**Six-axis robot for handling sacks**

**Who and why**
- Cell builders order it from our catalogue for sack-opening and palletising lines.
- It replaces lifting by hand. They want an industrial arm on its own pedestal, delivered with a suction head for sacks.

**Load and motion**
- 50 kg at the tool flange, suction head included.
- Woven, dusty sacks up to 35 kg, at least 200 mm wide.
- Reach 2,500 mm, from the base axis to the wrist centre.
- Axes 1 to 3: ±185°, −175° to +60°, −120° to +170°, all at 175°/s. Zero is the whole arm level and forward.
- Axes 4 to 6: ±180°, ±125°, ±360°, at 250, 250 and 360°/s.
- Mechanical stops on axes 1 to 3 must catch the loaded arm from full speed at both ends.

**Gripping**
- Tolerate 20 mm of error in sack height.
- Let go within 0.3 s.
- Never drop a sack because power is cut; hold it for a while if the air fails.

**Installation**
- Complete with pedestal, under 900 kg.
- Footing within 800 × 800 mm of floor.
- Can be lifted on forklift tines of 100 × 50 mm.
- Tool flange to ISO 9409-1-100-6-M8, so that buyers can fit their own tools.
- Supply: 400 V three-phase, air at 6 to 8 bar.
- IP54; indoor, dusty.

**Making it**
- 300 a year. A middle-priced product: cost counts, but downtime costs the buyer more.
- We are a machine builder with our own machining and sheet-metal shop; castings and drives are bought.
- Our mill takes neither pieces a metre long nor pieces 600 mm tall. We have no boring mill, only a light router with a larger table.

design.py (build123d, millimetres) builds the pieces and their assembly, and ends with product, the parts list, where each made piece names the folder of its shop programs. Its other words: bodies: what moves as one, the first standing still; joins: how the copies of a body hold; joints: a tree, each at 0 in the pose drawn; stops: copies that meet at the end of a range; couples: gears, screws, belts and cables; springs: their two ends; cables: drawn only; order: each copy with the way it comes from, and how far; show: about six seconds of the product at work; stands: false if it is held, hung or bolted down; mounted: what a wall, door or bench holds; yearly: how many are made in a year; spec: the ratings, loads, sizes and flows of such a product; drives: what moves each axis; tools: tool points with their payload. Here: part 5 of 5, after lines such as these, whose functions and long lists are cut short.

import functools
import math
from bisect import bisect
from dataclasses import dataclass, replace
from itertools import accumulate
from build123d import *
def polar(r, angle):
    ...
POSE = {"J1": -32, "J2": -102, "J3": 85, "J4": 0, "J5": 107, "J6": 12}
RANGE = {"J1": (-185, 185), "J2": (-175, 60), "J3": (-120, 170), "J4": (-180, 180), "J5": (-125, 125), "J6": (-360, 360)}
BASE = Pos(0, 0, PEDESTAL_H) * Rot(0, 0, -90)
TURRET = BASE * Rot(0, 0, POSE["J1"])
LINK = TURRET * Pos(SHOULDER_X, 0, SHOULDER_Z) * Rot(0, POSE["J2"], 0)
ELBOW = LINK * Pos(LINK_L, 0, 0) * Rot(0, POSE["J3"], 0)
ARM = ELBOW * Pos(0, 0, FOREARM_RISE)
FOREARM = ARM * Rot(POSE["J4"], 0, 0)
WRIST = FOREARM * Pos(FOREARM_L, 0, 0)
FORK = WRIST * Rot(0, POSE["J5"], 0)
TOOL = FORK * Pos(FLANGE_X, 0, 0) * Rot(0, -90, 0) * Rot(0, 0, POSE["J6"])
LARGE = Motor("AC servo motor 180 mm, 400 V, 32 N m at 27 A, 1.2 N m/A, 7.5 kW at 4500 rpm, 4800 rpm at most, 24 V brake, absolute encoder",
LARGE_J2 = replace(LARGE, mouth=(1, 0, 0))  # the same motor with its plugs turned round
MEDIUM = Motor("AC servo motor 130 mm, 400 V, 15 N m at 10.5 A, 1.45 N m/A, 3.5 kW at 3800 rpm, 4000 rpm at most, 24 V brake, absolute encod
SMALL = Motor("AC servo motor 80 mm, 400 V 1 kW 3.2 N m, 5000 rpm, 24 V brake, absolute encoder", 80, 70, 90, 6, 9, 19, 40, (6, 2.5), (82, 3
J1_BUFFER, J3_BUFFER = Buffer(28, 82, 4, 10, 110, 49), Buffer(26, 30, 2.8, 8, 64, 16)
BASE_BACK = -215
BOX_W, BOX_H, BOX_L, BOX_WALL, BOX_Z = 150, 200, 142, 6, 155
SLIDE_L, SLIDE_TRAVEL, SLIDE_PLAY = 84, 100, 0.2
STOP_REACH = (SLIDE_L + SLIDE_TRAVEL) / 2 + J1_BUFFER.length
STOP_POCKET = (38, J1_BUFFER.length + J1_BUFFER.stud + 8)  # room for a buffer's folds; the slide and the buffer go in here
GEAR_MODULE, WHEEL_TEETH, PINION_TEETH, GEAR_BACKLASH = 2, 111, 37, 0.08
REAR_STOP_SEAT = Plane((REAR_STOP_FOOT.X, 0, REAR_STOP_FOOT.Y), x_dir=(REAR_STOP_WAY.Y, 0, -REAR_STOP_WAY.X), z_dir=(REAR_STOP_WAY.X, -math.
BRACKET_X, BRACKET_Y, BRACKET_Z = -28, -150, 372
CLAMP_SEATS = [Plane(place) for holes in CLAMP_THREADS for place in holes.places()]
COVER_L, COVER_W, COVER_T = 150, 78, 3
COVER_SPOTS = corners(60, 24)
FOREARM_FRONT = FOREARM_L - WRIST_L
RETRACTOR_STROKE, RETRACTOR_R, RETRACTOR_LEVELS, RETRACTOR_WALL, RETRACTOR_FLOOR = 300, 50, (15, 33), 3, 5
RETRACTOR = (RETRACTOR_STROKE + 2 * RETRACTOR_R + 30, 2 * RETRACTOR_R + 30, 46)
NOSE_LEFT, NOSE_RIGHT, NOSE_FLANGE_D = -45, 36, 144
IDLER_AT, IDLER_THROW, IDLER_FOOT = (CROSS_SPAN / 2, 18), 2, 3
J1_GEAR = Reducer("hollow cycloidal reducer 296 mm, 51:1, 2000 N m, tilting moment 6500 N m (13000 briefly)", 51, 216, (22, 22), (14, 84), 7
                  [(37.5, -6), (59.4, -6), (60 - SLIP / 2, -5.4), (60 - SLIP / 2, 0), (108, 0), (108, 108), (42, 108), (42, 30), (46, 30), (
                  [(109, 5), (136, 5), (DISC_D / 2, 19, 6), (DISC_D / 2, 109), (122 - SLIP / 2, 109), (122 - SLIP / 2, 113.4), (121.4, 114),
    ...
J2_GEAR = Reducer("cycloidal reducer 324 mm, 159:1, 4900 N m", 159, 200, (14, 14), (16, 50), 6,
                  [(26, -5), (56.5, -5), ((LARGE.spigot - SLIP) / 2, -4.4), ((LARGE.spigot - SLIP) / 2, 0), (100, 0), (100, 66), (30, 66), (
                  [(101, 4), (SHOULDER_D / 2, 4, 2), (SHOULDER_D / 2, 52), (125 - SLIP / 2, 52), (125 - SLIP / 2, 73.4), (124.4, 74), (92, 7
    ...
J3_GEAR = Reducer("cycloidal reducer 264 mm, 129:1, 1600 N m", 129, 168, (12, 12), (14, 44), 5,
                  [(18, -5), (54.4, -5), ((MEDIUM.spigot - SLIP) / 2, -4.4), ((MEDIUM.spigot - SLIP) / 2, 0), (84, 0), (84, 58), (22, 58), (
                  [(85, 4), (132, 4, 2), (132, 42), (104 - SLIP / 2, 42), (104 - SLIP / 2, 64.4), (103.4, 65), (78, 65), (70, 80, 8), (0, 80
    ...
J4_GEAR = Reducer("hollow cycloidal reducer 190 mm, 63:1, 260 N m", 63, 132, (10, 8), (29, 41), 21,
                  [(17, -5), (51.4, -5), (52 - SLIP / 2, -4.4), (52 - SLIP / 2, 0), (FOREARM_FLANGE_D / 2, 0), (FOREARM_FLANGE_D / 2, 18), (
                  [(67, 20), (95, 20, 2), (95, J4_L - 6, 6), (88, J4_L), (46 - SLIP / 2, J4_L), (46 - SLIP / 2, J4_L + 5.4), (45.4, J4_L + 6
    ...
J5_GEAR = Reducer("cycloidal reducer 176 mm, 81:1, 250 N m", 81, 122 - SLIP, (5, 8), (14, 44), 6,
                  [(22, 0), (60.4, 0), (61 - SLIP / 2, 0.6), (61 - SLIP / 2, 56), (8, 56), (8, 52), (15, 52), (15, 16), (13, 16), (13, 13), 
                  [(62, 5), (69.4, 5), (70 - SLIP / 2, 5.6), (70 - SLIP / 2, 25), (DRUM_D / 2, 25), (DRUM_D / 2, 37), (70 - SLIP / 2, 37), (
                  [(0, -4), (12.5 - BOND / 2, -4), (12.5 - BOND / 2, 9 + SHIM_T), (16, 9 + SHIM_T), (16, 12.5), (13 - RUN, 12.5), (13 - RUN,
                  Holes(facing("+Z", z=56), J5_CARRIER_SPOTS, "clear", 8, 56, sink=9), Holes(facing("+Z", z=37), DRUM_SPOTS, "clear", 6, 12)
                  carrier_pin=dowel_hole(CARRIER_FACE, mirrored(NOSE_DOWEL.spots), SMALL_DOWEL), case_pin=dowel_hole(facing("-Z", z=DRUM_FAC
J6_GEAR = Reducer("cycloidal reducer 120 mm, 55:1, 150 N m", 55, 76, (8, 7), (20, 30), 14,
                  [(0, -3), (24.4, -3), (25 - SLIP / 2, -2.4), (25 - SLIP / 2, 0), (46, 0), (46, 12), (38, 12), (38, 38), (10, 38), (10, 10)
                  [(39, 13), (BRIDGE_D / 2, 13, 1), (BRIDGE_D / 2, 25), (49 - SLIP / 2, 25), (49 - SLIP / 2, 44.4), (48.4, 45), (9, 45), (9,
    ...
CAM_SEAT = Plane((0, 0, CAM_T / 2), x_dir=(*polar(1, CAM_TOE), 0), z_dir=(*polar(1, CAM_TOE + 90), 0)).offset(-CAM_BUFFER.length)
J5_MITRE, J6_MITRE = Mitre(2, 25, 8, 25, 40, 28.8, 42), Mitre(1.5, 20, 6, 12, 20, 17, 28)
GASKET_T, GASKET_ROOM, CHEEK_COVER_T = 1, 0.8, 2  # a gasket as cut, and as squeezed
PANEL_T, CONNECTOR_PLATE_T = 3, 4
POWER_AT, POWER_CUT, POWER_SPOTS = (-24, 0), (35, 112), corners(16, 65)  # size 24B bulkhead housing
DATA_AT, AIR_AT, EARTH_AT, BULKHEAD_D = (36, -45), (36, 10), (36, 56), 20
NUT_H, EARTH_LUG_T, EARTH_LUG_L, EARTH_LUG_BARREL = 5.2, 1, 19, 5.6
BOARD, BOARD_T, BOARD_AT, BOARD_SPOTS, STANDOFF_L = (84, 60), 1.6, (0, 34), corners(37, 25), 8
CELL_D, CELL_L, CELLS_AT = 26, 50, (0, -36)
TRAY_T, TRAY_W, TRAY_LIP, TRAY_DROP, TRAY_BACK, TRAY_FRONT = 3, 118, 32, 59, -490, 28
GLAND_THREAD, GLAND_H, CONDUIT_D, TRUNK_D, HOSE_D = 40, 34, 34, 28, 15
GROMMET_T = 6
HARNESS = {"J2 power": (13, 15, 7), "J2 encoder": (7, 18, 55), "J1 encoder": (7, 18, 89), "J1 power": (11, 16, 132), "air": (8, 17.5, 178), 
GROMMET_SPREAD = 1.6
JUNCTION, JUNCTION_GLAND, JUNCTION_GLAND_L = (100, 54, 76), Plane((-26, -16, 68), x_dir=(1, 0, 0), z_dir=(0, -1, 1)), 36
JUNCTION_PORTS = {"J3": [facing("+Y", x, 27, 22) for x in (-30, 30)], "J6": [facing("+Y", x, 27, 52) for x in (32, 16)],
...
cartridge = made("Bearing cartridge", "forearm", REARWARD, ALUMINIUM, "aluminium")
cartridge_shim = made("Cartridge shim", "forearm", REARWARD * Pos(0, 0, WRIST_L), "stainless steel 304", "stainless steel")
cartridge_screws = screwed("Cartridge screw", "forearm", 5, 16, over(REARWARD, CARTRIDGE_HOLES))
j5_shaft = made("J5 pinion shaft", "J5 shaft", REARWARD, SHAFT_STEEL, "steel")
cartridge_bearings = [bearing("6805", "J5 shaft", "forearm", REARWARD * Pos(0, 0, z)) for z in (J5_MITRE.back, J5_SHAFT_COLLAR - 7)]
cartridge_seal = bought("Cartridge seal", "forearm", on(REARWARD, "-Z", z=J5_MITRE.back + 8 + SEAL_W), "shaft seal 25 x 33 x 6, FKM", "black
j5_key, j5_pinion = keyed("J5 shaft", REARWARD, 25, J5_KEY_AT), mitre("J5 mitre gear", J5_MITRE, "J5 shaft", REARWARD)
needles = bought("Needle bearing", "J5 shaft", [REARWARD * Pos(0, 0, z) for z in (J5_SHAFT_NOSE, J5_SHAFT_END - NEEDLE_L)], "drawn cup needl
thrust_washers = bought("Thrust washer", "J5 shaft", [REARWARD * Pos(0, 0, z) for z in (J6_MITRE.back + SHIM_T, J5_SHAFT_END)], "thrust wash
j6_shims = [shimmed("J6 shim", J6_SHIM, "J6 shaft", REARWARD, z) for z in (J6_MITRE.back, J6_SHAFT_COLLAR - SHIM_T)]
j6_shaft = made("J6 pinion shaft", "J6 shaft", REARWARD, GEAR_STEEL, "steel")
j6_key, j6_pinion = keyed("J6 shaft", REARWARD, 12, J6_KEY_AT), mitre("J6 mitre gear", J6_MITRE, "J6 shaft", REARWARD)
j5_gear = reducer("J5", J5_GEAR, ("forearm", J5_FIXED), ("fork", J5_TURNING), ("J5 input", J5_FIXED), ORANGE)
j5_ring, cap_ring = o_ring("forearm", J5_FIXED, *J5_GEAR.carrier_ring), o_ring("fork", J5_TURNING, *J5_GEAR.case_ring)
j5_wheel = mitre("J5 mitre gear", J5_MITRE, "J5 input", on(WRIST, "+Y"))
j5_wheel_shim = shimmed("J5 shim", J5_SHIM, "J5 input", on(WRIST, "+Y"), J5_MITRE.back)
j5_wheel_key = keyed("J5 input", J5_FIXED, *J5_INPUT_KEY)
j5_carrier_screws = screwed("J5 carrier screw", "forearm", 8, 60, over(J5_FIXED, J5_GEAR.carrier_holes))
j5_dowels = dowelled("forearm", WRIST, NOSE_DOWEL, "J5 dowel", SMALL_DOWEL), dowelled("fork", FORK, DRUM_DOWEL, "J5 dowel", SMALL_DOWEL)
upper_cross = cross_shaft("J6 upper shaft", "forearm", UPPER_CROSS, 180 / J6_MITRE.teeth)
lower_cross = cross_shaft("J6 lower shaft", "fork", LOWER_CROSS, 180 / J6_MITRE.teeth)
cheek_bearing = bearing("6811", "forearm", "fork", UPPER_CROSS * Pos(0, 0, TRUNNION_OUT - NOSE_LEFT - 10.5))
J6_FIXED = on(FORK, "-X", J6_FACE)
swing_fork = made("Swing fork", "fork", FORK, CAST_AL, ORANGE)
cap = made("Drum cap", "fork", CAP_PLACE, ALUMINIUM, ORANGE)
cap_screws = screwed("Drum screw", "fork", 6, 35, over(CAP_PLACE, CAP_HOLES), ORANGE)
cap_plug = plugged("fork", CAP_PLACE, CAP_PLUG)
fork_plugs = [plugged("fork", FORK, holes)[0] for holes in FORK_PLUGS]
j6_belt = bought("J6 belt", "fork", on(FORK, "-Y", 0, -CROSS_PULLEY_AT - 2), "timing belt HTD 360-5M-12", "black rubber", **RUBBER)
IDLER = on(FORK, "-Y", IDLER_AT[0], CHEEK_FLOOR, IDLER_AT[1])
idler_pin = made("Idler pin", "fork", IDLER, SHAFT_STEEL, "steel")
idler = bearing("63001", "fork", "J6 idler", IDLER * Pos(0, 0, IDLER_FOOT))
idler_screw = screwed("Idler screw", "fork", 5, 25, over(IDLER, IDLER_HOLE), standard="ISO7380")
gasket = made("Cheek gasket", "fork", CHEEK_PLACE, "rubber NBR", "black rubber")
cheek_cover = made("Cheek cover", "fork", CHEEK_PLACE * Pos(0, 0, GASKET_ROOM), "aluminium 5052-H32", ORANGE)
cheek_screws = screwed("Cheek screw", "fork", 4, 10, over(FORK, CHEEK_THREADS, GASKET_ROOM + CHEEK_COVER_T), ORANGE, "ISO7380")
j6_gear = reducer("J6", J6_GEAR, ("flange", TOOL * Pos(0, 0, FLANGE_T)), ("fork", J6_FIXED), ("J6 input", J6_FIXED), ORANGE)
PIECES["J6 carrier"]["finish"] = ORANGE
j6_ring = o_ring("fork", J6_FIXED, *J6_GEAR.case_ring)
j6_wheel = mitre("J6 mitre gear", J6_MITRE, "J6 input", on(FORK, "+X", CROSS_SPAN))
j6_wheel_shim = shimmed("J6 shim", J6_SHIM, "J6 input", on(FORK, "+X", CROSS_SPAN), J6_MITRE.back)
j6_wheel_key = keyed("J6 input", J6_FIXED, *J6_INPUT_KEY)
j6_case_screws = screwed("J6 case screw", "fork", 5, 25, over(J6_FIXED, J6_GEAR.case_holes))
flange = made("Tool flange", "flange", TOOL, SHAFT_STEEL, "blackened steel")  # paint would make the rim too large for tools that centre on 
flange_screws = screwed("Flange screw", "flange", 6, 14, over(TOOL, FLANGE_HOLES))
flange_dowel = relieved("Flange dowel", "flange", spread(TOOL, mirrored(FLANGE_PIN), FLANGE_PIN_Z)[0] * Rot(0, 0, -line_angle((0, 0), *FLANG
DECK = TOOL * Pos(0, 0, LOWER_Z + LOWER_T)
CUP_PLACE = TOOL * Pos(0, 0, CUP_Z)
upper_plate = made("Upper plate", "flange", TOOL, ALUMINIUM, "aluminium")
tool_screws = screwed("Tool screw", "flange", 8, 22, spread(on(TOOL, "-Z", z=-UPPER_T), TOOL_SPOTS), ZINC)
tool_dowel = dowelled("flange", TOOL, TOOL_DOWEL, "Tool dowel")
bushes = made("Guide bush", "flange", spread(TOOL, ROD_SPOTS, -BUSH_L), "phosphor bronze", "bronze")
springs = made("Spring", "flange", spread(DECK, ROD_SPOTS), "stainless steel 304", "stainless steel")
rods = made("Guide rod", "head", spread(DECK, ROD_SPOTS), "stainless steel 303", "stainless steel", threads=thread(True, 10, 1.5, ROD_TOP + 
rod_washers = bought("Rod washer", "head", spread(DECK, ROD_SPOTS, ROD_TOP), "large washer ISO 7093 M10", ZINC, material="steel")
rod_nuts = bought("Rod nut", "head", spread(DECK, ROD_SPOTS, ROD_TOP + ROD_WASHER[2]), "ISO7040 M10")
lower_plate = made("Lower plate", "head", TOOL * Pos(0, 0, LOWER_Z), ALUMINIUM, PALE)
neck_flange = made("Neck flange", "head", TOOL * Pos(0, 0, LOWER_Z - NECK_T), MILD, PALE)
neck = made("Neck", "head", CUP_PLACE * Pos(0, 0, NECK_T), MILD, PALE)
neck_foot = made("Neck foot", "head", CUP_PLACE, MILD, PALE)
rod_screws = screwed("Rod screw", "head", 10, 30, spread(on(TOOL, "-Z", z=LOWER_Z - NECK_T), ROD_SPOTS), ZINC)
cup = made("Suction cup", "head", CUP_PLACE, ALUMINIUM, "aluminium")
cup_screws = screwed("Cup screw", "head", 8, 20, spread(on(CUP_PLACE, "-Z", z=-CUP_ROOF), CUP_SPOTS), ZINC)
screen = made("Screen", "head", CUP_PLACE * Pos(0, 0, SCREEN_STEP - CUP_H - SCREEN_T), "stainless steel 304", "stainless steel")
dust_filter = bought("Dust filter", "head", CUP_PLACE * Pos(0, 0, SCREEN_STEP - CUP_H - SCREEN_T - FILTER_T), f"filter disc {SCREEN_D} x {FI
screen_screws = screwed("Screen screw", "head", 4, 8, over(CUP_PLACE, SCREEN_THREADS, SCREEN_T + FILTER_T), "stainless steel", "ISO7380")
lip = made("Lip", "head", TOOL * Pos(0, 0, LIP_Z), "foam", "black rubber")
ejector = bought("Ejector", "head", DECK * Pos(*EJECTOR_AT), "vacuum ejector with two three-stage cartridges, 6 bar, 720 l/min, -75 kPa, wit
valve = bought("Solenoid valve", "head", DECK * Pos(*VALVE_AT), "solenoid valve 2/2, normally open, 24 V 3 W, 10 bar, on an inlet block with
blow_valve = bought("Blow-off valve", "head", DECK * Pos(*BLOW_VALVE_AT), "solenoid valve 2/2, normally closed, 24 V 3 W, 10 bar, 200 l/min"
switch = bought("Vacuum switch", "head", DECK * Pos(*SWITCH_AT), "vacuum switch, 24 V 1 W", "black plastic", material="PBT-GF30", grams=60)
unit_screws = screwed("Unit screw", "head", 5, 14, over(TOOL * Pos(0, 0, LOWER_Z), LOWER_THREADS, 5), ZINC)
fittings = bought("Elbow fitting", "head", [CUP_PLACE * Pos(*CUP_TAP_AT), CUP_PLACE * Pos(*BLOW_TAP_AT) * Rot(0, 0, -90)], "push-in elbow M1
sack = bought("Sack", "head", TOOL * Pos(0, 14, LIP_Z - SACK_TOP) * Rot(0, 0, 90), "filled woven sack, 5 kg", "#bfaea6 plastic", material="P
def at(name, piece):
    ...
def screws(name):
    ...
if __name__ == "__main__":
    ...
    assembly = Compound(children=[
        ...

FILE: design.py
        *at("Neck flange", make_neck_flange()),  # Neck flange
        *at("Neck", make_neck()),  # Neck
        *at("Neck foot", make_neck_foot()),  # Neck foot
        *screws("Rod screw"),  # Rod screw
        *at("Suction cup", make_suction_cup()),  # Suction cup
        *screws("Cup screw"),  # Cup screw
        *at("Screen", make_screen()),  # Screen
        *at("Dust filter", make_dust_filter()),  # Dust filter
        *screws("Screen screw"),  # Screen screw
        *at("Lip", make_lip()),  # Lip
        *at("Ejector", make_ejector()),  # Ejector
        *at("Solenoid valve", make_valve(first=True)),  # Solenoid valve
        *at("Blow-off valve", make_valve(first=False)),  # Blow-off valve
        *at("Vacuum switch", make_vacuum_switch()),  # Vacuum switch
        *screws("Unit screw"),  # Unit screw
        *at("Elbow fitting", make_elbow_fitting()),  # Elbow fitting
        *at("Sack", make_sack()),  # Sack
    ])

# ---------------------------------------------------------------- joints, cables and order of assembly


def spot(frame, x=0, y=0, z=0):
    return [round(v, 4) for v in (frame * Pos(x, y, z)).position]


def way(frame, x=0, y=0, z=1):
    return [round(v, 6) for v in ((frame * Pos(x, y, z)).position - frame.position).normalized()]


def hinge(name, carrier, moves, frame, axis=(0, 0, 1)):
    ranged = {"range": [end - POSE[name] for end in RANGE[name]]} if name in RANGE else {}
    return {"name": name, "type": "hinge", "on": carrier, "moves": moves, "at": spot(frame), "axis": way(frame, *axis), **ranged}


def unit(follows, joint, g, sign, output="carrier"):
    return {"follows": follows, "drive": joint, "ratio": sign * g.ratio, "between": [f"{joint} input shaft-1", f"{joint} {output}-1"], "unit": True}


def drive(joint, parts, rated, peak, speed, **more):
    return {"joint": joint, "by": parts[:2], "rated": rated, "peak": peak, "speed": speed, "brake": True, **more}


def via(body, frame, point, heading):
    return [body, spot(frame, *point), way(frame, *heading)]


def back(points):
    return [[body, at, [-v for v in heading]] for body, at, heading in points[::-1]]


def cable(d, *through, finish="black rubber"):
    return {"d": d, "finish": finish, "through": [point for part in through for point in (part if isinstance(part[0], list) else [part])]}


def plug(body, frame, m, k):
    return via(body, frame, m.plug(k) + Vector(m.mouth) * m.socket, m.mouth)


def port(name, k=0):
    return via("elbow", JUNCTION_PLACE * JUNCTION_PORTS[name][k].location, (0, 0, PORT_L), (0, 0, -1))


UP, DOWN, AHEAD, BEHIND, LEFT, RIGHT = (0, 0, 1), (0, 0, -1), (1, 0, 0), (-1, 0, 0), (0, 1, 0), (0, -1, 0)
AT_ELBOW = ELBOW * Rot(0, -POSE["J2"] - POSE["J3"], 0)
AT_WRIST = WRIST * Rot(0, -POSE["J2"] - POSE["J3"], 0)
SOCKET_BACK = BASE_BACK - BOX_L - 2 * GASKET_ROOM - CONNECTOR_PLATE_T
IN_TRAY = BRACKET_Z - TRAY_DROP + TRAY_T + CONDUIT_D / 2 + 0.5


def down_the_sleeve(name):
    """From the comb on the turret, through J1 and round the base's floor, to the far side of the grommet."""
    _, r, angle = HARNESS[name]
    close, spread_out = polar(r, angle), polar(GROMMET_SPREAD * r, angle)
    return [*(via("turret", TURRET, (*close, z), DOWN) for z in (COMB_Z + GROMMET_T, COMB_Z)), *(via("frame", BASE * plane.location, (*close, 0), DOWN) for plane in LOOP),
            *(via("frame", PORT, (*spread_out, z), DOWN) for z in (GROMMET_T, 0))]


def lead(name, before, end):
    return cable(HARNESS[name][0], *before, down_the_sleeve(name), end)


def from_trunk(x, y, *line):
    """A lead leaves the trunk in the turret's gland, and keeps low under the link arm's sweep."""
    return [*(via("turret", TURRET_GLAND, (x, y, z), DOWN) for z in (8, -12)), *(via("turret", TURRET, *point) for point in line)]


def stored_loop():
    """The hose's way through the retractor, drawn in."""
    (low, high), r, x, end = RETRACTOR_LEVELS, RETRACTOR_R, RETRACTOR_STROKE / 2, RETRACTOR[0] / 2 + 20
    half_turn = lambda centre, start, z: [((centre + dx, dy, z), (-dy, dx, 0)) for angle in range(start, start + 181, 45) for dx, dy in [polar(r, angle)]]
    line = [((-end, -r, high), AHEAD), *half_turn(x, -90, high), *half_turn(-x, 90, low), ((end, -r, low), AHEAD)]
    return [via("forearm", RETRACTOR_PLACE, *point) for point in line]


def to_power(y, z):
    return via("frame", BASE, (SOCKET_BACK + 20, POWER_AT[0] + y, BOX_Z + z), BEHIND)


def to_bulkhead(at, y=0):
    return via("frame", BASE, (SOCKET_BACK + 16, at[0] + y, BOX_Z - at[1]), BEHIND)


def from_lug(lug):
    return via("frame", lug, (EARTH_LUG_L, 0, EARTH_LUG_BARREL / 2), AHEAD)


def earth_lead(k, lug, *line):
    """From a lug of the main stud to another."""
    return cable(4, from_lug(main_earth["lugs"][k]), *(via("frame", BASE, *point) for point in line), back([from_lug(lug)]), finish="green plastic")


def on_board(x, y):
    return via("frame", BOARD_PLACE, (x, y, BOARD_T + 7), DOWN)


BOARD_PLUGS = {"cell A": (-16, -22), "cell B": (16, -22), "supply": (-30, 2), "backup": (0, -22), "brakes": (30, 2)}
# Earth comes with the power connector to the stud beside it, and from there on 6 mm2 leads to base, box and side panel, and to the trunk, whose earth core bonds the link arm; the motors bond turret and elbow.
# Supply rails, all from the cabinet, whose two-channel stop circuit removes the drives' torque and the brake supply:
#   6 x 400 V three-phase from the drives, through the power connector: J1 14 A (34 A peak) on a 4 x 2.5 mm2 lead and J2 27 A (62 A) on a 4 x 4 mm2 lead,
#     J3 10.5 A (25 A) and J4 to J6 2.5 A (7.5 A) in the trunk, then from the junction box on 4 x 2.5 and 4 x 0.75 mm2 leads. Each has its earth core.
#   24 V, 4 A for the six brakes: from the brake contactor through the power connector to the backup board's fuses and suppressors, and back to that connector, where the pair of each power lead begins.
#   5 V, 0.2 A and a data pair for each encoder: from its drive through the data socket, on screened leads (J1, J2) or in the trunk (J3 to J6).
#   3.6 V, 0.3 mA to keep the encoders' turn count: from the two cells through the board's diodes to the data socket.
#   24 V, 0.3 A for the two valves (an output each) and the vacuum switch (input), on five cores, and air at 6 to 8 bar: in the trunk and on in the head's hose.
#     Without power the ejector's valve is open and the blow-off valve shut, so a stop doesn't drop the sack; the ejector's non-return valve keeps the vacuum for a while if the air fails.
#     To let go, both are powered: the ejector stops, and the blow-off valve fills the 0.92 l of cup and neck in 0.2 s.
CABLES = [
    lead("J1 power", [plug("turret", J1_MOTOR, LARGE, 0), via("turret", TURRET, (-60, 106, 536), (1, -0.1, 0)), via("turret", TURRET, (-16, 56, 504), (0.2, -0.78, -0.6))], to_power(6, 26)),
    lead("J1 encoder", [plug("turret", J1_MOTOR, LARGE, 1), via("turret", TURRET, (-56, 106, 564), (1, -0.1, 0)), via("turret", TURRET, (-6, 44, 524), (0.2, -0.7, -0.7))], to_bulkhead(DATA_AT, -4)),
    lead("J2 power", [plug("turret", J2_MOTOR, LARGE_J2, 0), via("turret", TURRET, (66, 150, 478), (-1, -0.1, 0)), via("turret", TURRET, (8, 64, 472), (0, -1, -0.1))], to_power(6, -40)),
    lead("J2 encoder", [plug("turret", J2_MOTOR, LARGE_J2, 1), via("turret", TURRET, (58, 126, 464), (-1, -0.1, -0.1)), via("turret", TURRET, (12, 56, 448), (-0.1, -1, -0.1))], to_bulkhead(DATA_AT, 4)),
    lead("arm power", from_trunk(-5.4, 0, ((-21, -198, 389), (0.35, 0.62, 0.7)), ((-8, -36, 455), (0.04, 0.81, -0.59))), to_power(-2, -22)),
    lead("arm data", from_trunk(7.2, 5.2, ((3, -155, 438), (0.46, 0.87, -0.19)), ((9, -53, 454), (-0.05, 0.98, -0.21))),
         [via("frame", BASE, (-267, 20, 82), (-0.63, 0.65, 0.42)), via("frame", BASE, (-285, 31, 103), (-0.48, 0, 0.88)), to_bulkhead(DATA_AT)]),
    lead("air", from_trunk(7, -5.5, ((-28, -182, 430), (0.22, 0.97, 0.14)), ((-23, -49, 447), LEFT)), to_bulkhead(AIR_AT)),
    # 1,400 of conduit reach over the shoulder at the forward end of J2; as the link arm comes back, the slack rolls down into the tray
    cable(CONDUIT_D, *(via("turret", TURRET_GLAND, (0, 0, z), UP) for z in (8, GLAND_H)), via("turret", TURRET, (-160, -221, IN_TRAY), (-1, -0.08, 0)), via("turret", TURRET, (-440, -240, IN_TRAY), BEHIND),
          via("link", TURRET, (-644, -226, 532), (0, 0.07, 1)), via("link", TURRET, (-526, -208, 730), (0.85, 0.06, 0.52)), via("link", TURRET, (-281, -200, 814), (0.97, 0, 0.25)),
          *(via("link", COVERS[0], (0, 0, COVER_T + z), DOWN) for z in (GLAND_H, 8)), finish="black plastic"),
    cable(TRUNK_D, via("link", COVERS[0], (0, 0, COVER_T + 8), DOWN), via("link", COVERS[0], (0, 0, -20), DOWN), via("link", LINK, (445, -201, -18), (1, 0, -0.1)),
          via("link", LINK, (675, -208, -36), (1, 0, 0.1)), via("link", COVERS[1], (0, 0, -20), UP), via("link", COVERS[1], (0, 0, COVER_T + 8), UP)),
    cable(CONDUIT_D, *(via("link", COVERS[1], (0, 0, COVER_T + z), UP) for z in (8, GLAND_H)), via("link", AT_ELBOW, (-228, -212, -322), (-0.95, -0.06, 0.3)),
          via("link", AT_ELBOW, (-356, -256, -186), (-0.4, -0.42, 0.81)), via("link", AT_ELBOW, (-384, -356, 36), (0.15, -0.1, 1)), via("elbow", AT_ELBOW, (-304, -310, 200), (0.58, 0.56, 0.59)),
          via("elbow", AT_ELBOW, (-176, -172, 256), (0.58, 0.8, -0.12)), via("elbow", JUNCTION_PLACE * JUNCTION_GLAND.location, (0, 0, JUNCTION_GLAND_L), DOWN), finish="black plastic"),
    *(cable(d, plug("elbow", J3_MOTOR, MEDIUM, k), via("elbow", ELBOW, (x, 136, 113), UP), via("elbow", ELBOW, (1.2 * x - 3, 100, 146), RIGHT), port("J3", k)) for k, d, x in ((0, 10, -20), (1, 6, 15))),
    *(cable(d, plug("elbow", frame, SMALL, k), via("elbow", ELBOW, (104, y, 222), (-1, -y / 300, 0.5)), via("elbow", ELBOW, (x + 30, y / 2, 240), (-1, -y / 120, 0)), port(name, k))
      for name, frame, leads in (("J4", J4_MOTOR, ((0, 7, 12, -36), (1, 6, -6, -52))), ("J5", J5_MOTOR, ((0, 7, -6, 52), (1, 6, 12, 36)))) for k, d, x, y in leads),
    *(cable(d, plug("elbow", J6_MOTOR, SMALL, k), via("elbow", ELBOW, (2 * x + 50, 40, z), LEFT), via("elbow", ELBOW, (2 * x + 50, 80, z), LEFT), via("elbow", ELBOW, (x + 56, 122, 90), (-0.4, 0, 1)), port("J6", k))
      for k, d, x, z in ((0, 7, 36, 2), (1, 6, 24, 0))),
    # The hose is clamped on both sides of J4, with a bow between that reaches half round the forearm either way
    cable(HOSE_D, back([port("hose")]), via("elbow", ELBOW, (30, 22, 282), AHEAD), via("elbow", ELBOW, (160, 22, 258), (1, 0, -0.35)), *(via("elbow", CLIP, (x, *CLIP_AT), AHEAD) for x in (-10, 10)),
          via("elbow", ARM, (350, 45, 233), (0.27, 0.25, 0.93)), via("elbow", ARM, (350, 40, 326), (0.15, -0.26, 0.95)), via("elbow", ARM, (386, -10, 372), (0.6, -0.8, 0.08)),
          via("forearm", FOREARM, (424, -72, 321), (0.14, -0.2, -1)), via("forearm", FOREARM, (401, -55, 180), (0.1, 0, -1)), stored_loop(),
          via("forearm", FOREARM, (FOREARM_FRONT + 50, -44, 99), (1, 0.2, 0.15)), via("forearm", AT_WRIST, (-168, -20, 76), (0.6, 0.05, 0.8)), via("forearm", AT_WRIST, (-112, 38, 140), (0.45, 1, 0)), via("head", AT_WRIST, (-52, 138, 30), (0.3, 0.15, -1)),
          via("head", AT_WRIST, (36, 134, -170), (0.3, -0.03, -1)), via("head", DECK, (VALVE_AT[0], VALVE_AT[1] + 24, 42), DOWN)),
    cable(8, via("head", DECK, (VALVE_AT[0], VALVE_AT[1] - 24, 18), RIGHT), via("head", DECK, (VALVE_AT[0] - 34, EJECTOR_AT[1], 22), BEHIND), via("head", DECK, (54, EJECTOR_AT[1], 22), BEHIND)),
    cable(6, via("head", DECK, (SWITCH_AT[0], SWITCH_AT[1] - 21, 18), RIGHT), via("head", DECK, (*SENSE_AT, -2), DOWN), via("head", DECK, (*SENSE_AT, -14), DOWN),
          via("head", CUP_PLACE, (74, -104, 44), (-0.6, 0.2, -0.8)), via("head", CUP_PLACE, (CUP_TAP_AT[0], CUP_TAP_AT[1] - 18, 21), LEFT)),
    cable(6, *(via("head", DECK, (x + side * VALVE_BRANCH, y + VALVE_PORT, 18), BEHIND) for (x, y), side in ((VALVE_AT, -1), (BLOW_VALVE_AT, 1)))),
    cable(6, via("head", DECK, (BLOW_VALVE_AT[0], BLOW_VALVE_AT[1] - VALVE_PORT, 18), RIGHT), via("head", DECK, (*BLOW_AT, -6), DOWN), via("head", DECK, (*BLOW_AT, -20), DOWN),
          via("head", CUP_PLACE, (-105, 18, 52), (0, -0.2, -1)), via("head", CUP_PLACE, (BLOW_TAP_AT[0] - 18, BLOW_TAP_AT[1], 21), AHEAD)),
    cable(4, *(via("head", DECK, (x + side * 14, y + 2, 40), BEHIND) for (x, y), side in ((VALVE_AT, -1), (BLOW_VALVE_AT, 1)))),
    cable(4, via("head", DECK, (SWITCH_AT[0] + 14, SWITCH_AT[1], 42), AHEAD), via("head", DECK, (140, 16, 34), LEFT), via("head", DECK, (VALVE_AT[0] + 14, VALVE_AT[1], 40), BEHIND)),
    cable(4, via("head", DECK, (*VALVE_AT, 50), UP), via("head", DECK, (VALVE_AT[0], VALVE_AT[1] + 13, 66), LEFT), via("head", DECK, (VALVE_AT[0] + 3, VALVE_AT[1] + 28, 42), DOWN)),
    *(cable(2, via("frame", cell, (0, 0, CELL_L), UP), via("frame", SIDE, (BOARD_PLUGS[name][0], -3, 27), (0, 1, 0.6)), on_board(*BOARD_PLUGS[name]), finish="red plastic") for cell, name in zip(CELLS, ("cell A", "cell B"))),
    cable(4, back([on_board(*BOARD_PLUGS["supply"])]), via("frame", BASE, (-312, 10, 194), RIGHT), to_power(-6, 36)),
    cable(5, back([on_board(*BOARD_PLUGS["brakes"])]), via("frame", BASE, (-262, 20, 196), (-0.3, -1, 0)), to_power(-6, 46)),
    cable(3, back([on_board(*BOARD_PLUGS["backup"])]), to_bulkhead(DATA_AT)),
    cable(4, from_lug(main_earth["lugs"][0]), via("frame", BASE, (-331, -2, 73), (0.92, -0.4, 0)), via("frame", BASE, (-317, -17, 86), (-0.07, -0.6, 0.8)), to_power(0, -48), finish="green plastic"),
    earth_lead(1, BASE_LUG, ((-318, -3, 122), (0.96, 0.08, -0.27)), ((-244, 39, 162), (0.9, -0.1, 0.4))),
    earth_lead(2, box_earth["lugs"][0], ((-345, 34, 69), (0.67, -0.23, -0.7))),
    earth_lead(3, panel_earth["lugs"][0], ((-326, 53, 138), (0.94, -0.22, 0.25)), ((-301, 40, 161), (0.6, 0, 0.8)), ((-260, 48, 170), (0.8, 0.1, -0.6)), ((-251, 57, 139), (0.1, 0.7, -0.7))),
    cable(3, via("link", COVERS[0], (20, 0, COVER_T + GLAND_H), UP), via("link", COVERS[0], (42, 12, 50), AHEAD), via("link", COVERS[0], (*COVER_SPOTS[0], COVER_T + 6), DOWN), finish="green plastic"),
]

def radial(plugs):
    """One step for each plug, along its own axis."""
    return [put([name], COPIES["Grease plug"][int(name.rsplit("-", 1)[1]) - 1][1], UP, 20) for name in plugs]


def put(names, frame=None, heading=UP, travel=0):
    return {"put": names, **({"from": way(frame, *heading), "travel": travel} if frame else {})}


def moved(names, frame, *moves):
    """Several straight moves in a frame, from the copy's place outward."""
    return {"put": names, "path": [list(Vector(spot(frame, *move)) - Vector(spot(frame))) for move in moves]}


def sideways(names, frame, heading, travel, room=200):
    """One step for each copy: in from the side, then along the frame's axis."""
    axis, steps = Vector(way(frame, *heading)), []
    for name in names:
        piece, number = name.rsplit("-", 1)
        out = COPIES[piece][int(number) - 1][1].position - frame.position
        steps.append({"put": [name], "path": [list(axis * travel), list((out - axis * out.dot(axis)).normalized() * room)]})
    return steps


def group(name, *steps):
    return {"group": name, "steps": list(steps)}


def looped(belt):
    return {"put": belt, "in_place": "wound"}


def stud_steps(stud):
    return [put([name], stud["axis"], heading, 30) for side, heading in (("outside", DOWN), ("inside", UP)) for name in stud[side]]


def gland_steps(name, sheet, parts, frame):
    return group(name, put(sheet), put(parts[0], frame, UP, 20), put(parts[1], frame, DOWN, 20))


def cross_steps(name, c, *more):
    """The outer bearing is pressed onto the bare shaft first; the shaft then enters the inner one, whose ring the anvil backs."""
    axis = c["axis"]
    return [group(f"{name} shaft", put(c["shaft"]), put(c["bearings"][1], axis, UP, 40)),
            group(name, put(c["trunnion"]), *more, put(c["seal"], axis, DOWN, 25), put(c["bearings"][0], axis, DOWN, 20), put([f"@{name} shaft"], axis, UP, 70),
                  put(c["shim"], axis, DOWN, 25), put(c["keys"], c["turned"], AHEAD, 10), put(c["gear"], axis, DOWN, 25)),
            put([f"@{name}"], axis, UP, 80), put(c["screws"], axis, UP, 45)]


CARTRIDGE_STEPS = [
    group("J5 pinion", put(j5_shaft), put(needles[:1], WRIST, AHEAD, 20), put(needles[1:], WRIST, BEHIND, 20), put(cartridge_bearings[1], WRIST, AHEAD, 130)),
    put(cartridge), put(cartridge_seal, WRIST, AHEAD, 25), put(cartridge_bearings[0], WRIST, AHEAD, 15), put(["@J5 pinion"], WRIST, BEHIND, 270), put(j5_key, REARWARD, AHEAD, 20), put(j5_pinion, WRIST, AHEAD, 25),
    group("J6 pinion", put(j6_shaft), put(j6_shims[1], WRIST, AHEAD, 175), put(thrust_washers[1:], WRIST, AHEAD, 175)),
    put(["@J6 pinion"], WRIST, BEHIND, 285), put(thrust_washers[:1], WRIST, AHEAD, 25), put(j6_shims[0], WRIST, AHEAD, 25), moved(j6_key, REARWARD, (3, 0, 0), (0, 0, -20)), put(j6_pinion, WRIST, AHEAD, 25),
    put(j6_tube, WRIST, BEHIND, 110), put(j5_tube, WRIST, BEHIND, 780),
]
FORK_STEPS = [
    group("J5 drive", put(j5_gear), put(j5_ring, WRIST, RIGHT, 15), put(j5_wheel_shim, WRIST, RIGHT, 20), moved(j5_wheel_key, J5_FIXED, (3, 0, 0), (0, 0, -20)), put(j5_wheel, WRIST, RIGHT, 20)),
    group("J6 drive", put(j6_gear), put(j6_ring, FORK, BEHIND, 25), put(j6_wheel_shim, FORK, BEHIND, 25), put(j6_wheel_key, J6_FIXED, AHEAD, 10), put(j6_wheel, FORK, BEHIND, 25)),
    group("idler", put(idler_pin), put(idler, FORK, RIGHT, 20)), group("flange", put(flange), put(flange_dowel, FORK, BEHIND, 20), put(tool_dowel, TOOL, DOWN, 15)), group("fork", put(swing_fork), put(j5_dowels[1], FORK, LEFT, 15), *radial(fork_plugs)),
    put(["@fork"], WRIST, (1, 0, -1), 220), put(["@J5 drive"], WRIST, LEFT, 60), put(j5_carrier_screws, WRIST, LEFT, 80),
    put(cap_ring, WRIST, LEFT, 30), put(cap, WRIST, LEFT, 30), put(cap_screws, WRIST, LEFT, 60), put(cap_plug, WRIST, LEFT, 15),
    *cross_steps("upper trunnion", upper_cross, put(cheek_bearing, UPPER_CROSS, DOWN, 40)), *cross_steps("lower trunnion", lower_cross),
    group("J6 belt", put(upper_cross["pulley"] + lower_cross["pulley"]), looped(j6_belt)), put(["@J6 belt"], FORK, RIGHT, 25), put(upper_cross["circlip"] + lower_cross["circlip"], FORK, RIGHT, 10),
    put(["@idler"], FORK, RIGHT, 25), put(idler_screw, FORK, RIGHT, 35), put(gasket, FORK, RIGHT, 10), put(cheek_cover, FORK, RIGHT, 10), put(cheek_screws, FORK, RIGHT, 20),
    put(["@J6 drive"], FORK, AHEAD, 50), put(j6_case_screws, FORK, AHEAD, 40), put(["@flange"], FORK, AHEAD, 15), put(flange_screws, FORK, AHEAD, 25), put(nose_plug, WRIST, AHEAD, 50),
]
ARM_STEPS = [
    group("cartridge", *CARTRIDGE_STEPS),
    group("wrist", put(wrist_housing), put(j5_dowels[0], WRIST, LEFT, 15), put(wrist_buffers[:1], WRIST, UP, 40), put(wrist_buffers[1:], WRIST, DOWN, 40),
          put(cartridge_shim, WRIST, BEHIND, 10), put(["@cartridge"], WRIST, BEHIND, 280), put(cartridge_screws, WRIST, BEHIND, 30)),
    group("forearm", put(forearm), put(j4_dowels[1], ARM, BEHIND, 20), put(wrist_dowel, ARM, AHEAD, 20)),
    group("elbow", put(elbow_housing), put(j3_dowels[1], ARM, RIGHT, 20)),
    group("J4 pulley", put(j4_pulley), put(pulley_bearings[0], ARM, BEHIND, 30)),
    group("J5 pulley", put(j5_pulley), put(pulley_bearings[1], ARM, BEHIND, 15), put(bearing_ring, ARM, BEHIND, 15)),
    *(group(f"{body[:2]} motor", put(parts), put(hub, ARM, AHEAD, 50), put(set_screws[body], HUBS[body], BEHIND, 30)) for body, parts, hub in zip(HUBS, wrist_motors, (j4_motor_pulley, j5_motor_pulley, coupling))),
    group("motor plate", put(motor_plate), put(nut_frames, ARM, AHEAD, 15)),
    put(belt_case), put(j4_dowels[0], ARM, AHEAD, 20), put(j4_gear, ARM, AHEAD, 40), *radial(j4_plugs), put(j4_case_washers, ARM, BEHIND, 100), put(j4_case_screws, ARM, BEHIND, 125),
    put(["@forearm"], ARM, AHEAD, 20), *sideways(forearm_screws, ARM, AHEAD, 45), put(["@wrist"], ARM, AHEAD, 660), put(wrist_screws, ARM, AHEAD, 360), *FORK_STEPS,
    put(["@J4 pulley"], ARM, BEHIND, 100), put(j4_pulley_screws, ARM, BEHIND, 100), put(arm_dowels, ARM, BEHIND, 20), put(["@motor plate"], ARM, BEHIND, 60),
    # The belts hang slack through the window while the J5 pulley and the motors enter their loops; then, with the motors slid in, they are laid on in sight
    put(["@J5 pulley"], ARM, BEHIND, 100), put(["@J4 motor"], ARM, BEHIND, 70), put(["@J5 motor"], ARM, BEHIND, 70), looped(j4_belt), looped(j5_belt),
    put(["@J6 motor"], ARM, BEHIND, 90), put(wrist_motor_screws, ARM, BEHIND, 160), put(["@elbow"], ARM, BEHIND, 160), *sideways(arm_screws, ARM, BEHIND, 58),
    put(belt_cover, ARM, UP, 10), put(belt_cover_screws, ARM, UP, 20), put(junction_box, ARM, UP, 120), put(junction_screws, ARM, UP, 120),
    put(j3_buffers[:1], ARM, UP, 20), put(j3_buffers[1:], ARM, DOWN, 20), put(clip + retractor, ARM, UP, 20), put(clip_screws, ARM, UP, 70),
]
ORDER = [
    put(floor_plate), put(column, WORLD, UP, 20), put(head_ring, WORLD, UP, 20), *(put([rib], Rot(0, 0, 90 * k), AHEAD, 200) for k, rib in enumerate(ribs)),
    put(top_plate, WORLD, UP, 20), put(top_screws, WORLD, UP, 50),
    group("J1 drive", put(j1_gear), *radial(j1_plugs), put(sleeve_seal, WORLD, DOWN, 15), put(j1_ring, WORLD, UP, 50), put(wheel, WORLD, UP, 15), put(wheel_screws, WORLD, UP, 40)),
    group("J1 stop", put(stop_housing), moved(stop_slide, STOP, (0, STOP_REACH - STOP_POCKET[1] / 2, 0), (0, 0, 50)),
          *(moved([name], STOP, (0, -side * (J1_BUFFER.stud + 2), 0), (0, 0, 50)) for side, name in zip((1, -1), j1_buffers))),
    group("base", put(base), put(["@J1 stop"], WORLD, UP, 100), put(stop_screws, WORLD, UP, 100), put(j1_dowels[0], WORLD, UP, 20)),
    group("base and turret", put(turret), put(j1_dowels[1], WORLD, DOWN, 20), put(j2_dowels[0], TURRET, RIGHT, 20), put(sleeve, WORLD, DOWN, 110), put(["@J1 drive"], WORLD, DOWN, 200), put(j1_case_screws, WORLD, DOWN, 150), put(liner, WORLD, DOWN, 230), put(comb, WORLD, UP, 20),
          put(["@base"], WORLD, DOWN, 80), put(j1_carrier_screws, WORLD, DOWN, 240)),
    put(foot_dowels, WORLD, UP, 25), put(["@base and turret"], WORLD, UP, 50), *sideways(foot_screws, WORLD, UP, 60),
    group("J1 motor", put(j1_motor), put(j1_motor_ring, WORLD, DOWN, 70), put(pinion, WORLD, DOWN, 55), put(pinion_screw, PINION_PLACE, BEHIND, 20)), put(["@J1 motor"], WORLD, UP, 400), put(j1_motor_screws, WORLD, UP, 220), put(turret_plug, WORLD, UP, 30),
    put(rear_buffer, TURRET * REAR_STOP_SEAT.location, UP, 20), gland_steps("bracket", bracket, turret_gland, TURRET_GLAND),
    put(tray, TURRET, RIGHT, 20), put(["@bracket"], TURRET, UP, 100), put(bracket_screws, TURRET, RIGHT, 100),
    group("connectors", put(connector_plate), *stud_steps(main_earth), put(power_connector + data_socket + air_inlet, BASE, BEHIND, 30), put(connector_screws, BASE, BEHIND, 60), put(bulkhead_nuts, BASE, AHEAD, 25)),
    group("box", put(box), *stud_steps(box_earth), put(rating_plate, BASE, RIGHT, 10)),
    group("cell strap", put(strap), put(cell_pad, SIDE, DOWN, 35)),
    group("side panel", put(side_panel), put(standoffs, SIDE, DOWN, 15), put(board, SIDE, UP, 10), put(board_screws, SIDE, UP, 15), put(cells[:1], SIDE, UP, 15), put(cells[1:], SIDE, UP, 30), put(["@cell strap"], SIDE, UP, 35), put(strap_screws, SIDE, UP, 35),
          *stud_steps(panel_earth)),
    put(grommet + base_earth[0] + box_gaskets[:1], BASE, BEHIND, 20), put(base_earth[1], BASE, BEHIND, 20), put(base_earth[2], BASE, BEHIND, 20), put(["@box"], BASE, BEHIND, 60), put(box_gaskets[1:], BASE, BEHIND, 10),
    put(["@connectors"], BASE, BEHIND, 30), put(box_screws, BASE, BEHIND, 200), put(panel_gasket, BASE, LEFT, 10), put(["@side panel"], BASE, LEFT, 50), put(panel_screws, BASE, LEFT, 20),
    put(fork_frames[:1], BASE, LEFT, 150), put(fork_frames[1:], BASE, RIGHT, 150), put(frame_washers, WORLD, UP, 10), put(frame_screws, WORLD, UP, 40),
    *(gland_steps(f"link cover {k + 1}", [cover], link_glands[k], LINK) for k, cover in enumerate(link_covers)),
    group("link arm", put(link_arm), put(link_plugs, LINK, RIGHT, 20), put(j2_dowels[1] + j3_dowels[0], LINK, LEFT, 20), put(j2_gear, LINK, LEFT, 60), put(j2_case_screws, LINK, LEFT, 90), put(cam, LINK, LEFT, 30), put(cam_screws, LINK, LEFT, 95),
          put(cam_buffer, CAM * CAM_SEAT.location, UP, 20), put(j3_gear, LINK, LEFT, 60), put(j3_case_screws, LINK, LEFT, 80), put(j2_ring + j3_ring, LINK, LEFT, 60), *radial(j2_plugs + j3_plugs)),
    group("J2 motor", put(j2_motor), put(j2_motor_ring, TURRET, RIGHT, 70)), group("J3 motor", put(j3_motor), put(j3_motor_ring, TURRET, RIGHT, 65)),
    put(["@link arm"], TURRET, RIGHT, 60), put(j2_carrier_screws, TURRET, LEFT, 180), put(["@J2 motor"], TURRET, LEFT, 210), put(j2_motor_screws, TURRET, LEFT, 210),
    put(["@link cover 1"], LINK, UP, 50), put(["@link cover 2"], LINK, UP, 50), put(cover_screws, LINK, UP, 50),
    group("arm", *ARM_STEPS), put(["@arm"], TURRET, LEFT, 60), put(j3_carrier_screws, TURRET, LEFT, 160), put(["@J3 motor"], TURRET, LEFT, 180), put(j3_motor_screws, TURRET, LEFT, 180),
    group("upper plate", put(upper_plate), put(bushes, TOOL, DOWN, 20)), put(["@upper plate"], TOOL, DOWN, 20), put(tool_screws, TOOL, DOWN, 40),
    group("neck", put(neck), put(neck_flange, TOOL, UP, 10), put(neck_foot, TOOL, DOWN, 10)),
    group("head", put(lower_plate), put(ejector + valve + blow_valve + switch, TOOL, UP, 15), put(unit_screws, TOOL, UP, 80), put(["@neck"], TOOL, DOWN, 15), put(rods, TOOL, UP, 70), put(rod_screws, TOOL, DOWN, 140),
          group("cup", put(cup), put(fittings, TOOL, UP, 15)), put(["@cup"], TOOL, DOWN, 40), put(cup_screws, TOOL, DOWN, 65), put(screen, TOOL, DOWN, 10), put(dust_filter, TOOL, DOWN, 10), put(screen_screws, TOOL, DOWN, 20), put(lip, TOOL, DOWN, 10), put(springs, TOOL, UP, 180)),
    put(["@head"], TOOL, DOWN, 60), *sideways(rod_washers + rod_nuts, TOOL, UP, 20), put(sack, TOOL, DOWN, 20),
]


def joined(kind, piece, *others):
    return [[piece[0], name, kind] for other in others for name in other]


JOINS = [
    # MAG fillet welds
    *joined("weld", column, floor_plate, head_ring, ribs), *joined("weld", floor_plate, ribs), *joined("weld", head_ring, ribs), *joined("weld", neck, neck_flange, neck_foot),
    *joined("press", top_plate, foot_dowels[:1]), *joined("press", belt_case, arm_dowels[:1]), *joined("press", side_panel, standoffs),
    *joined("press", turret, sleeve), *joined("press", sleeve, liner, comb), *joined("snap", sleeve, liner), *joined("press", j1_gear, sleeve_seal), *joined("press", cartridge, cartridge_seal),
    *joined("press", idler_pin, idler[:1]), *joined("press", upper_plate, bushes),
    *joined("press", j5_pulley, pulley_bearings[1][:1]), *joined("press", bearing_ring, pulley_bearings[1][1:]),
    *joined("press", j5_shaft, [b[0] for b in cartridge_bearings], needles), *joined("press", upper_cross["trunnion"], cheek_bearing[:1]),
    *(join for c in (upper_cross, lower_cross) for join in joined("press", c["shaft"], [b[0] for b in c["bearings"]]) + joined("press", c["trunnion"], [b[1] for b in c["bearings"]], c["seal"])),
    # Retaining compound fixes outer rings in aluminium, which would let a press fit go when warm, the keyed mitre gears, the tubes and the relieved pins
    *joined("glue", base, j1_dowels[0]), *joined("glue", turret, j1_dowels[1], j2_dowels[0]), *joined("glue", link_arm, j2_dowels[1], j3_dowels[0]), *joined("glue", elbow_housing, j3_dowels[1]),
    *joined("glue", belt_case, j4_dowels[0], arm_dowels[1:]), *joined("glue", forearm, j4_dowels[1], wrist_dowel), *joined("glue", wrist_housing, j5_dowels[0]), *joined("glue", swing_fork, j5_dowels[1]),
    *joined("glue", flange, flange_dowel, tool_dowel), *joined("glue", top_plate, foot_dowels[1:]), *joined("glue", j4_pulley, pulley_bearings[0][1:]), *joined("glue", cartridge, [b[1] for b in cartridge_bearings]), *joined("glue", swing_fork, cheek_bearing[1:]),
    *joined("glue", j5_shaft, j5_pinion, j5_tube), *joined("glue", j6_shaft, j6_pinion, j6_tube), *joined("glue", j5_wheel, j5_gear[2:3]), *joined("glue", j6_wheel, j6_gear[2:3]),
    *(join for c in (upper_cross, lower_cross) for join in joined("glue", c["shaft"], c["gear"]) + joined("snap", c["shaft"], c["circlip"])),
    *joined("glue", lip, cup), *joined("glue", cell_pad, strap), *joined("glue", rating_plate, box), *joined("press", base, grommet),
]
BODIES = {}
for piece, places in COPIES.items():
    for number, (body, _) in enumerate(places, 1):
        BODIES.setdefault(body, []).append(f"{piece}-{number}")

product = {
    "name": "Six-axis sack-handling robot, 50 kg, 2,500 mm reach",
    "yearly": 300,
    "pieces": PIECES,
    "bodies": BODIES,
    "joins": JOINS,

    "joints": [
        hinge("J1", "frame", "turret", J1_TURNING), hinge("J2", "turret", "link", LINK, LEFT), hinge("J3", "link", "elbow", ELBOW, LEFT),
        hinge("J4", "elbow", "forearm", J4_TURNING, DOWN), hinge("J5", "forearm", "fork", WRIST, LEFT), hinge("J6", "fork", "flange", TOOL),
        {"name": "head", "type": "slide", "on": "flange", "moves": "head", "at": spot(TOOL), "axis": way(TOOL), "range": [0, STROKE]},
        {"name": "J1 stop", "type": "slide", "on": "frame", "moves": "J1 stop", "at": spot(SLIDE), "axis": way(SLIDE, *LEFT), "range": [-SLIDE_TRAVEL / 2, SLIDE_TRAVEL / 2]},
        # The J1 input runs in the carrier, which is on the frame; it is hinged on the turret, against which its gears count
        hinge("J1 input", "turret", "J1 input", WHEEL_PLACE), hinge("J1 rotor", "turret", "J1 rotor", J1_MOTOR, DOWN),
        hinge("J2 rotor", "turret", "J2 rotor", J2_MOTOR, DOWN), hinge("J3 rotor", "elbow", "J3 rotor", J3_MOTOR, DOWN),
        hinge("J4 input", "elbow", "J4 input", J4_PULLEY_PLACE), hinge("J4 rotor", "elbow", "J4 rotor", J4_MOTOR),
        hinge("J5 input", "forearm", "J5 input", J5_FIXED), hinge("J5 shaft", "forearm", "J5 shaft", REARWARD * Pos(0, 0, J5_MITRE.back), DOWN), hinge("J5 rotor", "elbow", "J5 rotor", J5_MOTOR),
        hinge("J6 input", "fork", "J6 input", J6_FIXED), hinge("J6 lower shaft", "fork", "J6 lower shaft", LOWER_CROSS * Pos(0, 0, -NOSE_LEFT)),
        hinge("J6 idler", "fork", "J6 idler", IDLER * Pos(0, 0, IDLER_FOOT)),
        hinge("J6 upper shaft", "forearm", "J6 upper shaft", UPPER_CROSS * Pos(0, 0, -NOSE_LEFT)), hinge("J6 shaft", "forearm", "J6 shaft", REARWARD * Pos(0, 0, J5_MITRE.back), DOWN),
    ],
    "stops": [{"joint": "head", "at": 0, "between": [rod_washers[0], upper_plate[0]]}, {"joint": "head", "at": STROKE, "between": [rods[0], bushes[0]]},
              *({"joint": "J1 stop", "at": side * SLIDE_TRAVEL / 2, "between": [stop_slide[0], buffer]} for side, buffer in zip((1, -1), j1_buffers))],
    "couples": [
        unit("J1 input", "J1", J1_GEAR, 1), {"follows": "J1 rotor", "drive": "J1 input", "ratio": -WHEEL_TEETH / PINION_TEETH, "between": pinion + wheel},
        unit("J2 rotor", "J2", J2_GEAR, 1, "case"), unit("J3 rotor", "J3", J3_GEAR, -1),
        unit("J4 input", "J4", J4_GEAR, 1), {"follows": "J4 rotor", "drive": "J4 input", "between": j4_motor_pulley + j4_pulley, "belt": j4_belt[0]},
        unit("J5 input", "J5", J5_GEAR, 1, "case"), {"follows": "J5 shaft", "drive": "J5 input", "ratio": 1, "between": j5_pinion + j5_wheel},
        {"follows": "J5 rotor", "drive": "J5 shaft", "between": j5_motor_pulley + j5_pulley, "belt": j5_belt[0]},
        unit("J6 input", "J6", J6_GEAR, 1), {"follows": "J6 lower shaft", "drive": "J6 input", "ratio": 1, "between": lower_cross["gear"] + j6_wheel},
        {"follows": "J6 upper shaft", "drive": "J6 lower shaft", "between": upper_cross["pulley"] + lower_cross["pulley"], "belt": j6_belt[0]},
        {"follows": "J6 idler", "drive": "J6 lower shaft", "between": idler[1:] + lower_cross["pulley"], "belt": j6_belt[0], "crossed": True},
        {"follows": "J6 shaft", "drive": "J6 upper shaft", "ratio": 1, "between": j6_pinion + upper_cross["gear"]},
    ],
    # Rated torque is the motor's, times the ratio, times 0.8 to 0.85, or the reducer's if that is less.
    "drives": [drive("J1", j1_motor, 2000, 5000, 175), drive("J2", j2_motor, 4300, 10000, 175), drive("J3", j3_motor, 1600, 4000, 175),
               drive("J4", wrist_motors[0], 250, 620, 250), drive("J5", wrist_motors[1], 220, 600, 250, **{"with": "J4"}), drive("J6", wrist_motors[2], 140, 350, 360, **{"with": "J4"})],
    "tools": [{"on": flange[0], "at": spot(TOOL), "payload_kg": 50}],
    "springs": [{"copy": name, "from": ["flange", spot(TOOL, x, y, -UPPER_T - BUSH_COLLAR)], "to": ["head", spot(DECK, x, y)]} for name, (x, y) in zip(springs, ROD_SPOTS)],
    "cables": CABLES,
    "order": ORDER,
    "show": [{"move": {"J1": -35, "J2": 62, "J3": 8, "J5": -70, "J6": -35}, "seconds": 1.6}, {"move": {"J2": 63, "J5": -71, "head": STROKE}, "seconds": 0.4},
             {"move": {"J2": 30, "J3": 5, "J5": -35, "head": 0}, "seconds": 0.9}, {"move": {"J1": 155, "J2": 42, "J3": -8, "J5": -34, "J6": 90}, "seconds": 1.8},
             {"move": {"J4": 45, "J5": -60}, "seconds": 0.7}, {"move": {"J1": 0, "J2": 0, "J3": 0, "J4": 0, "J5": 0, "J6": 0}, "seconds": 1.6}],
    "stands": False,
    "mounted": floor_plate,
    "spec": {"grams": 781000, "volts": 400, "watts": 8800, "ip": 54, "mates": [[flange[0], "PCD 100"]],
             # The 0.75 bar is below the outside air, not above it
             "flows": [{"of": "air", "bar": 0.75, "in": spot(CUP_PLACE, 0, 0, -CUP_ROOF - 10), "out": spot(DECK, -96, EJECTOR_AT[1] + NOZZLE_Y, 22), "bore": 8}]},
}
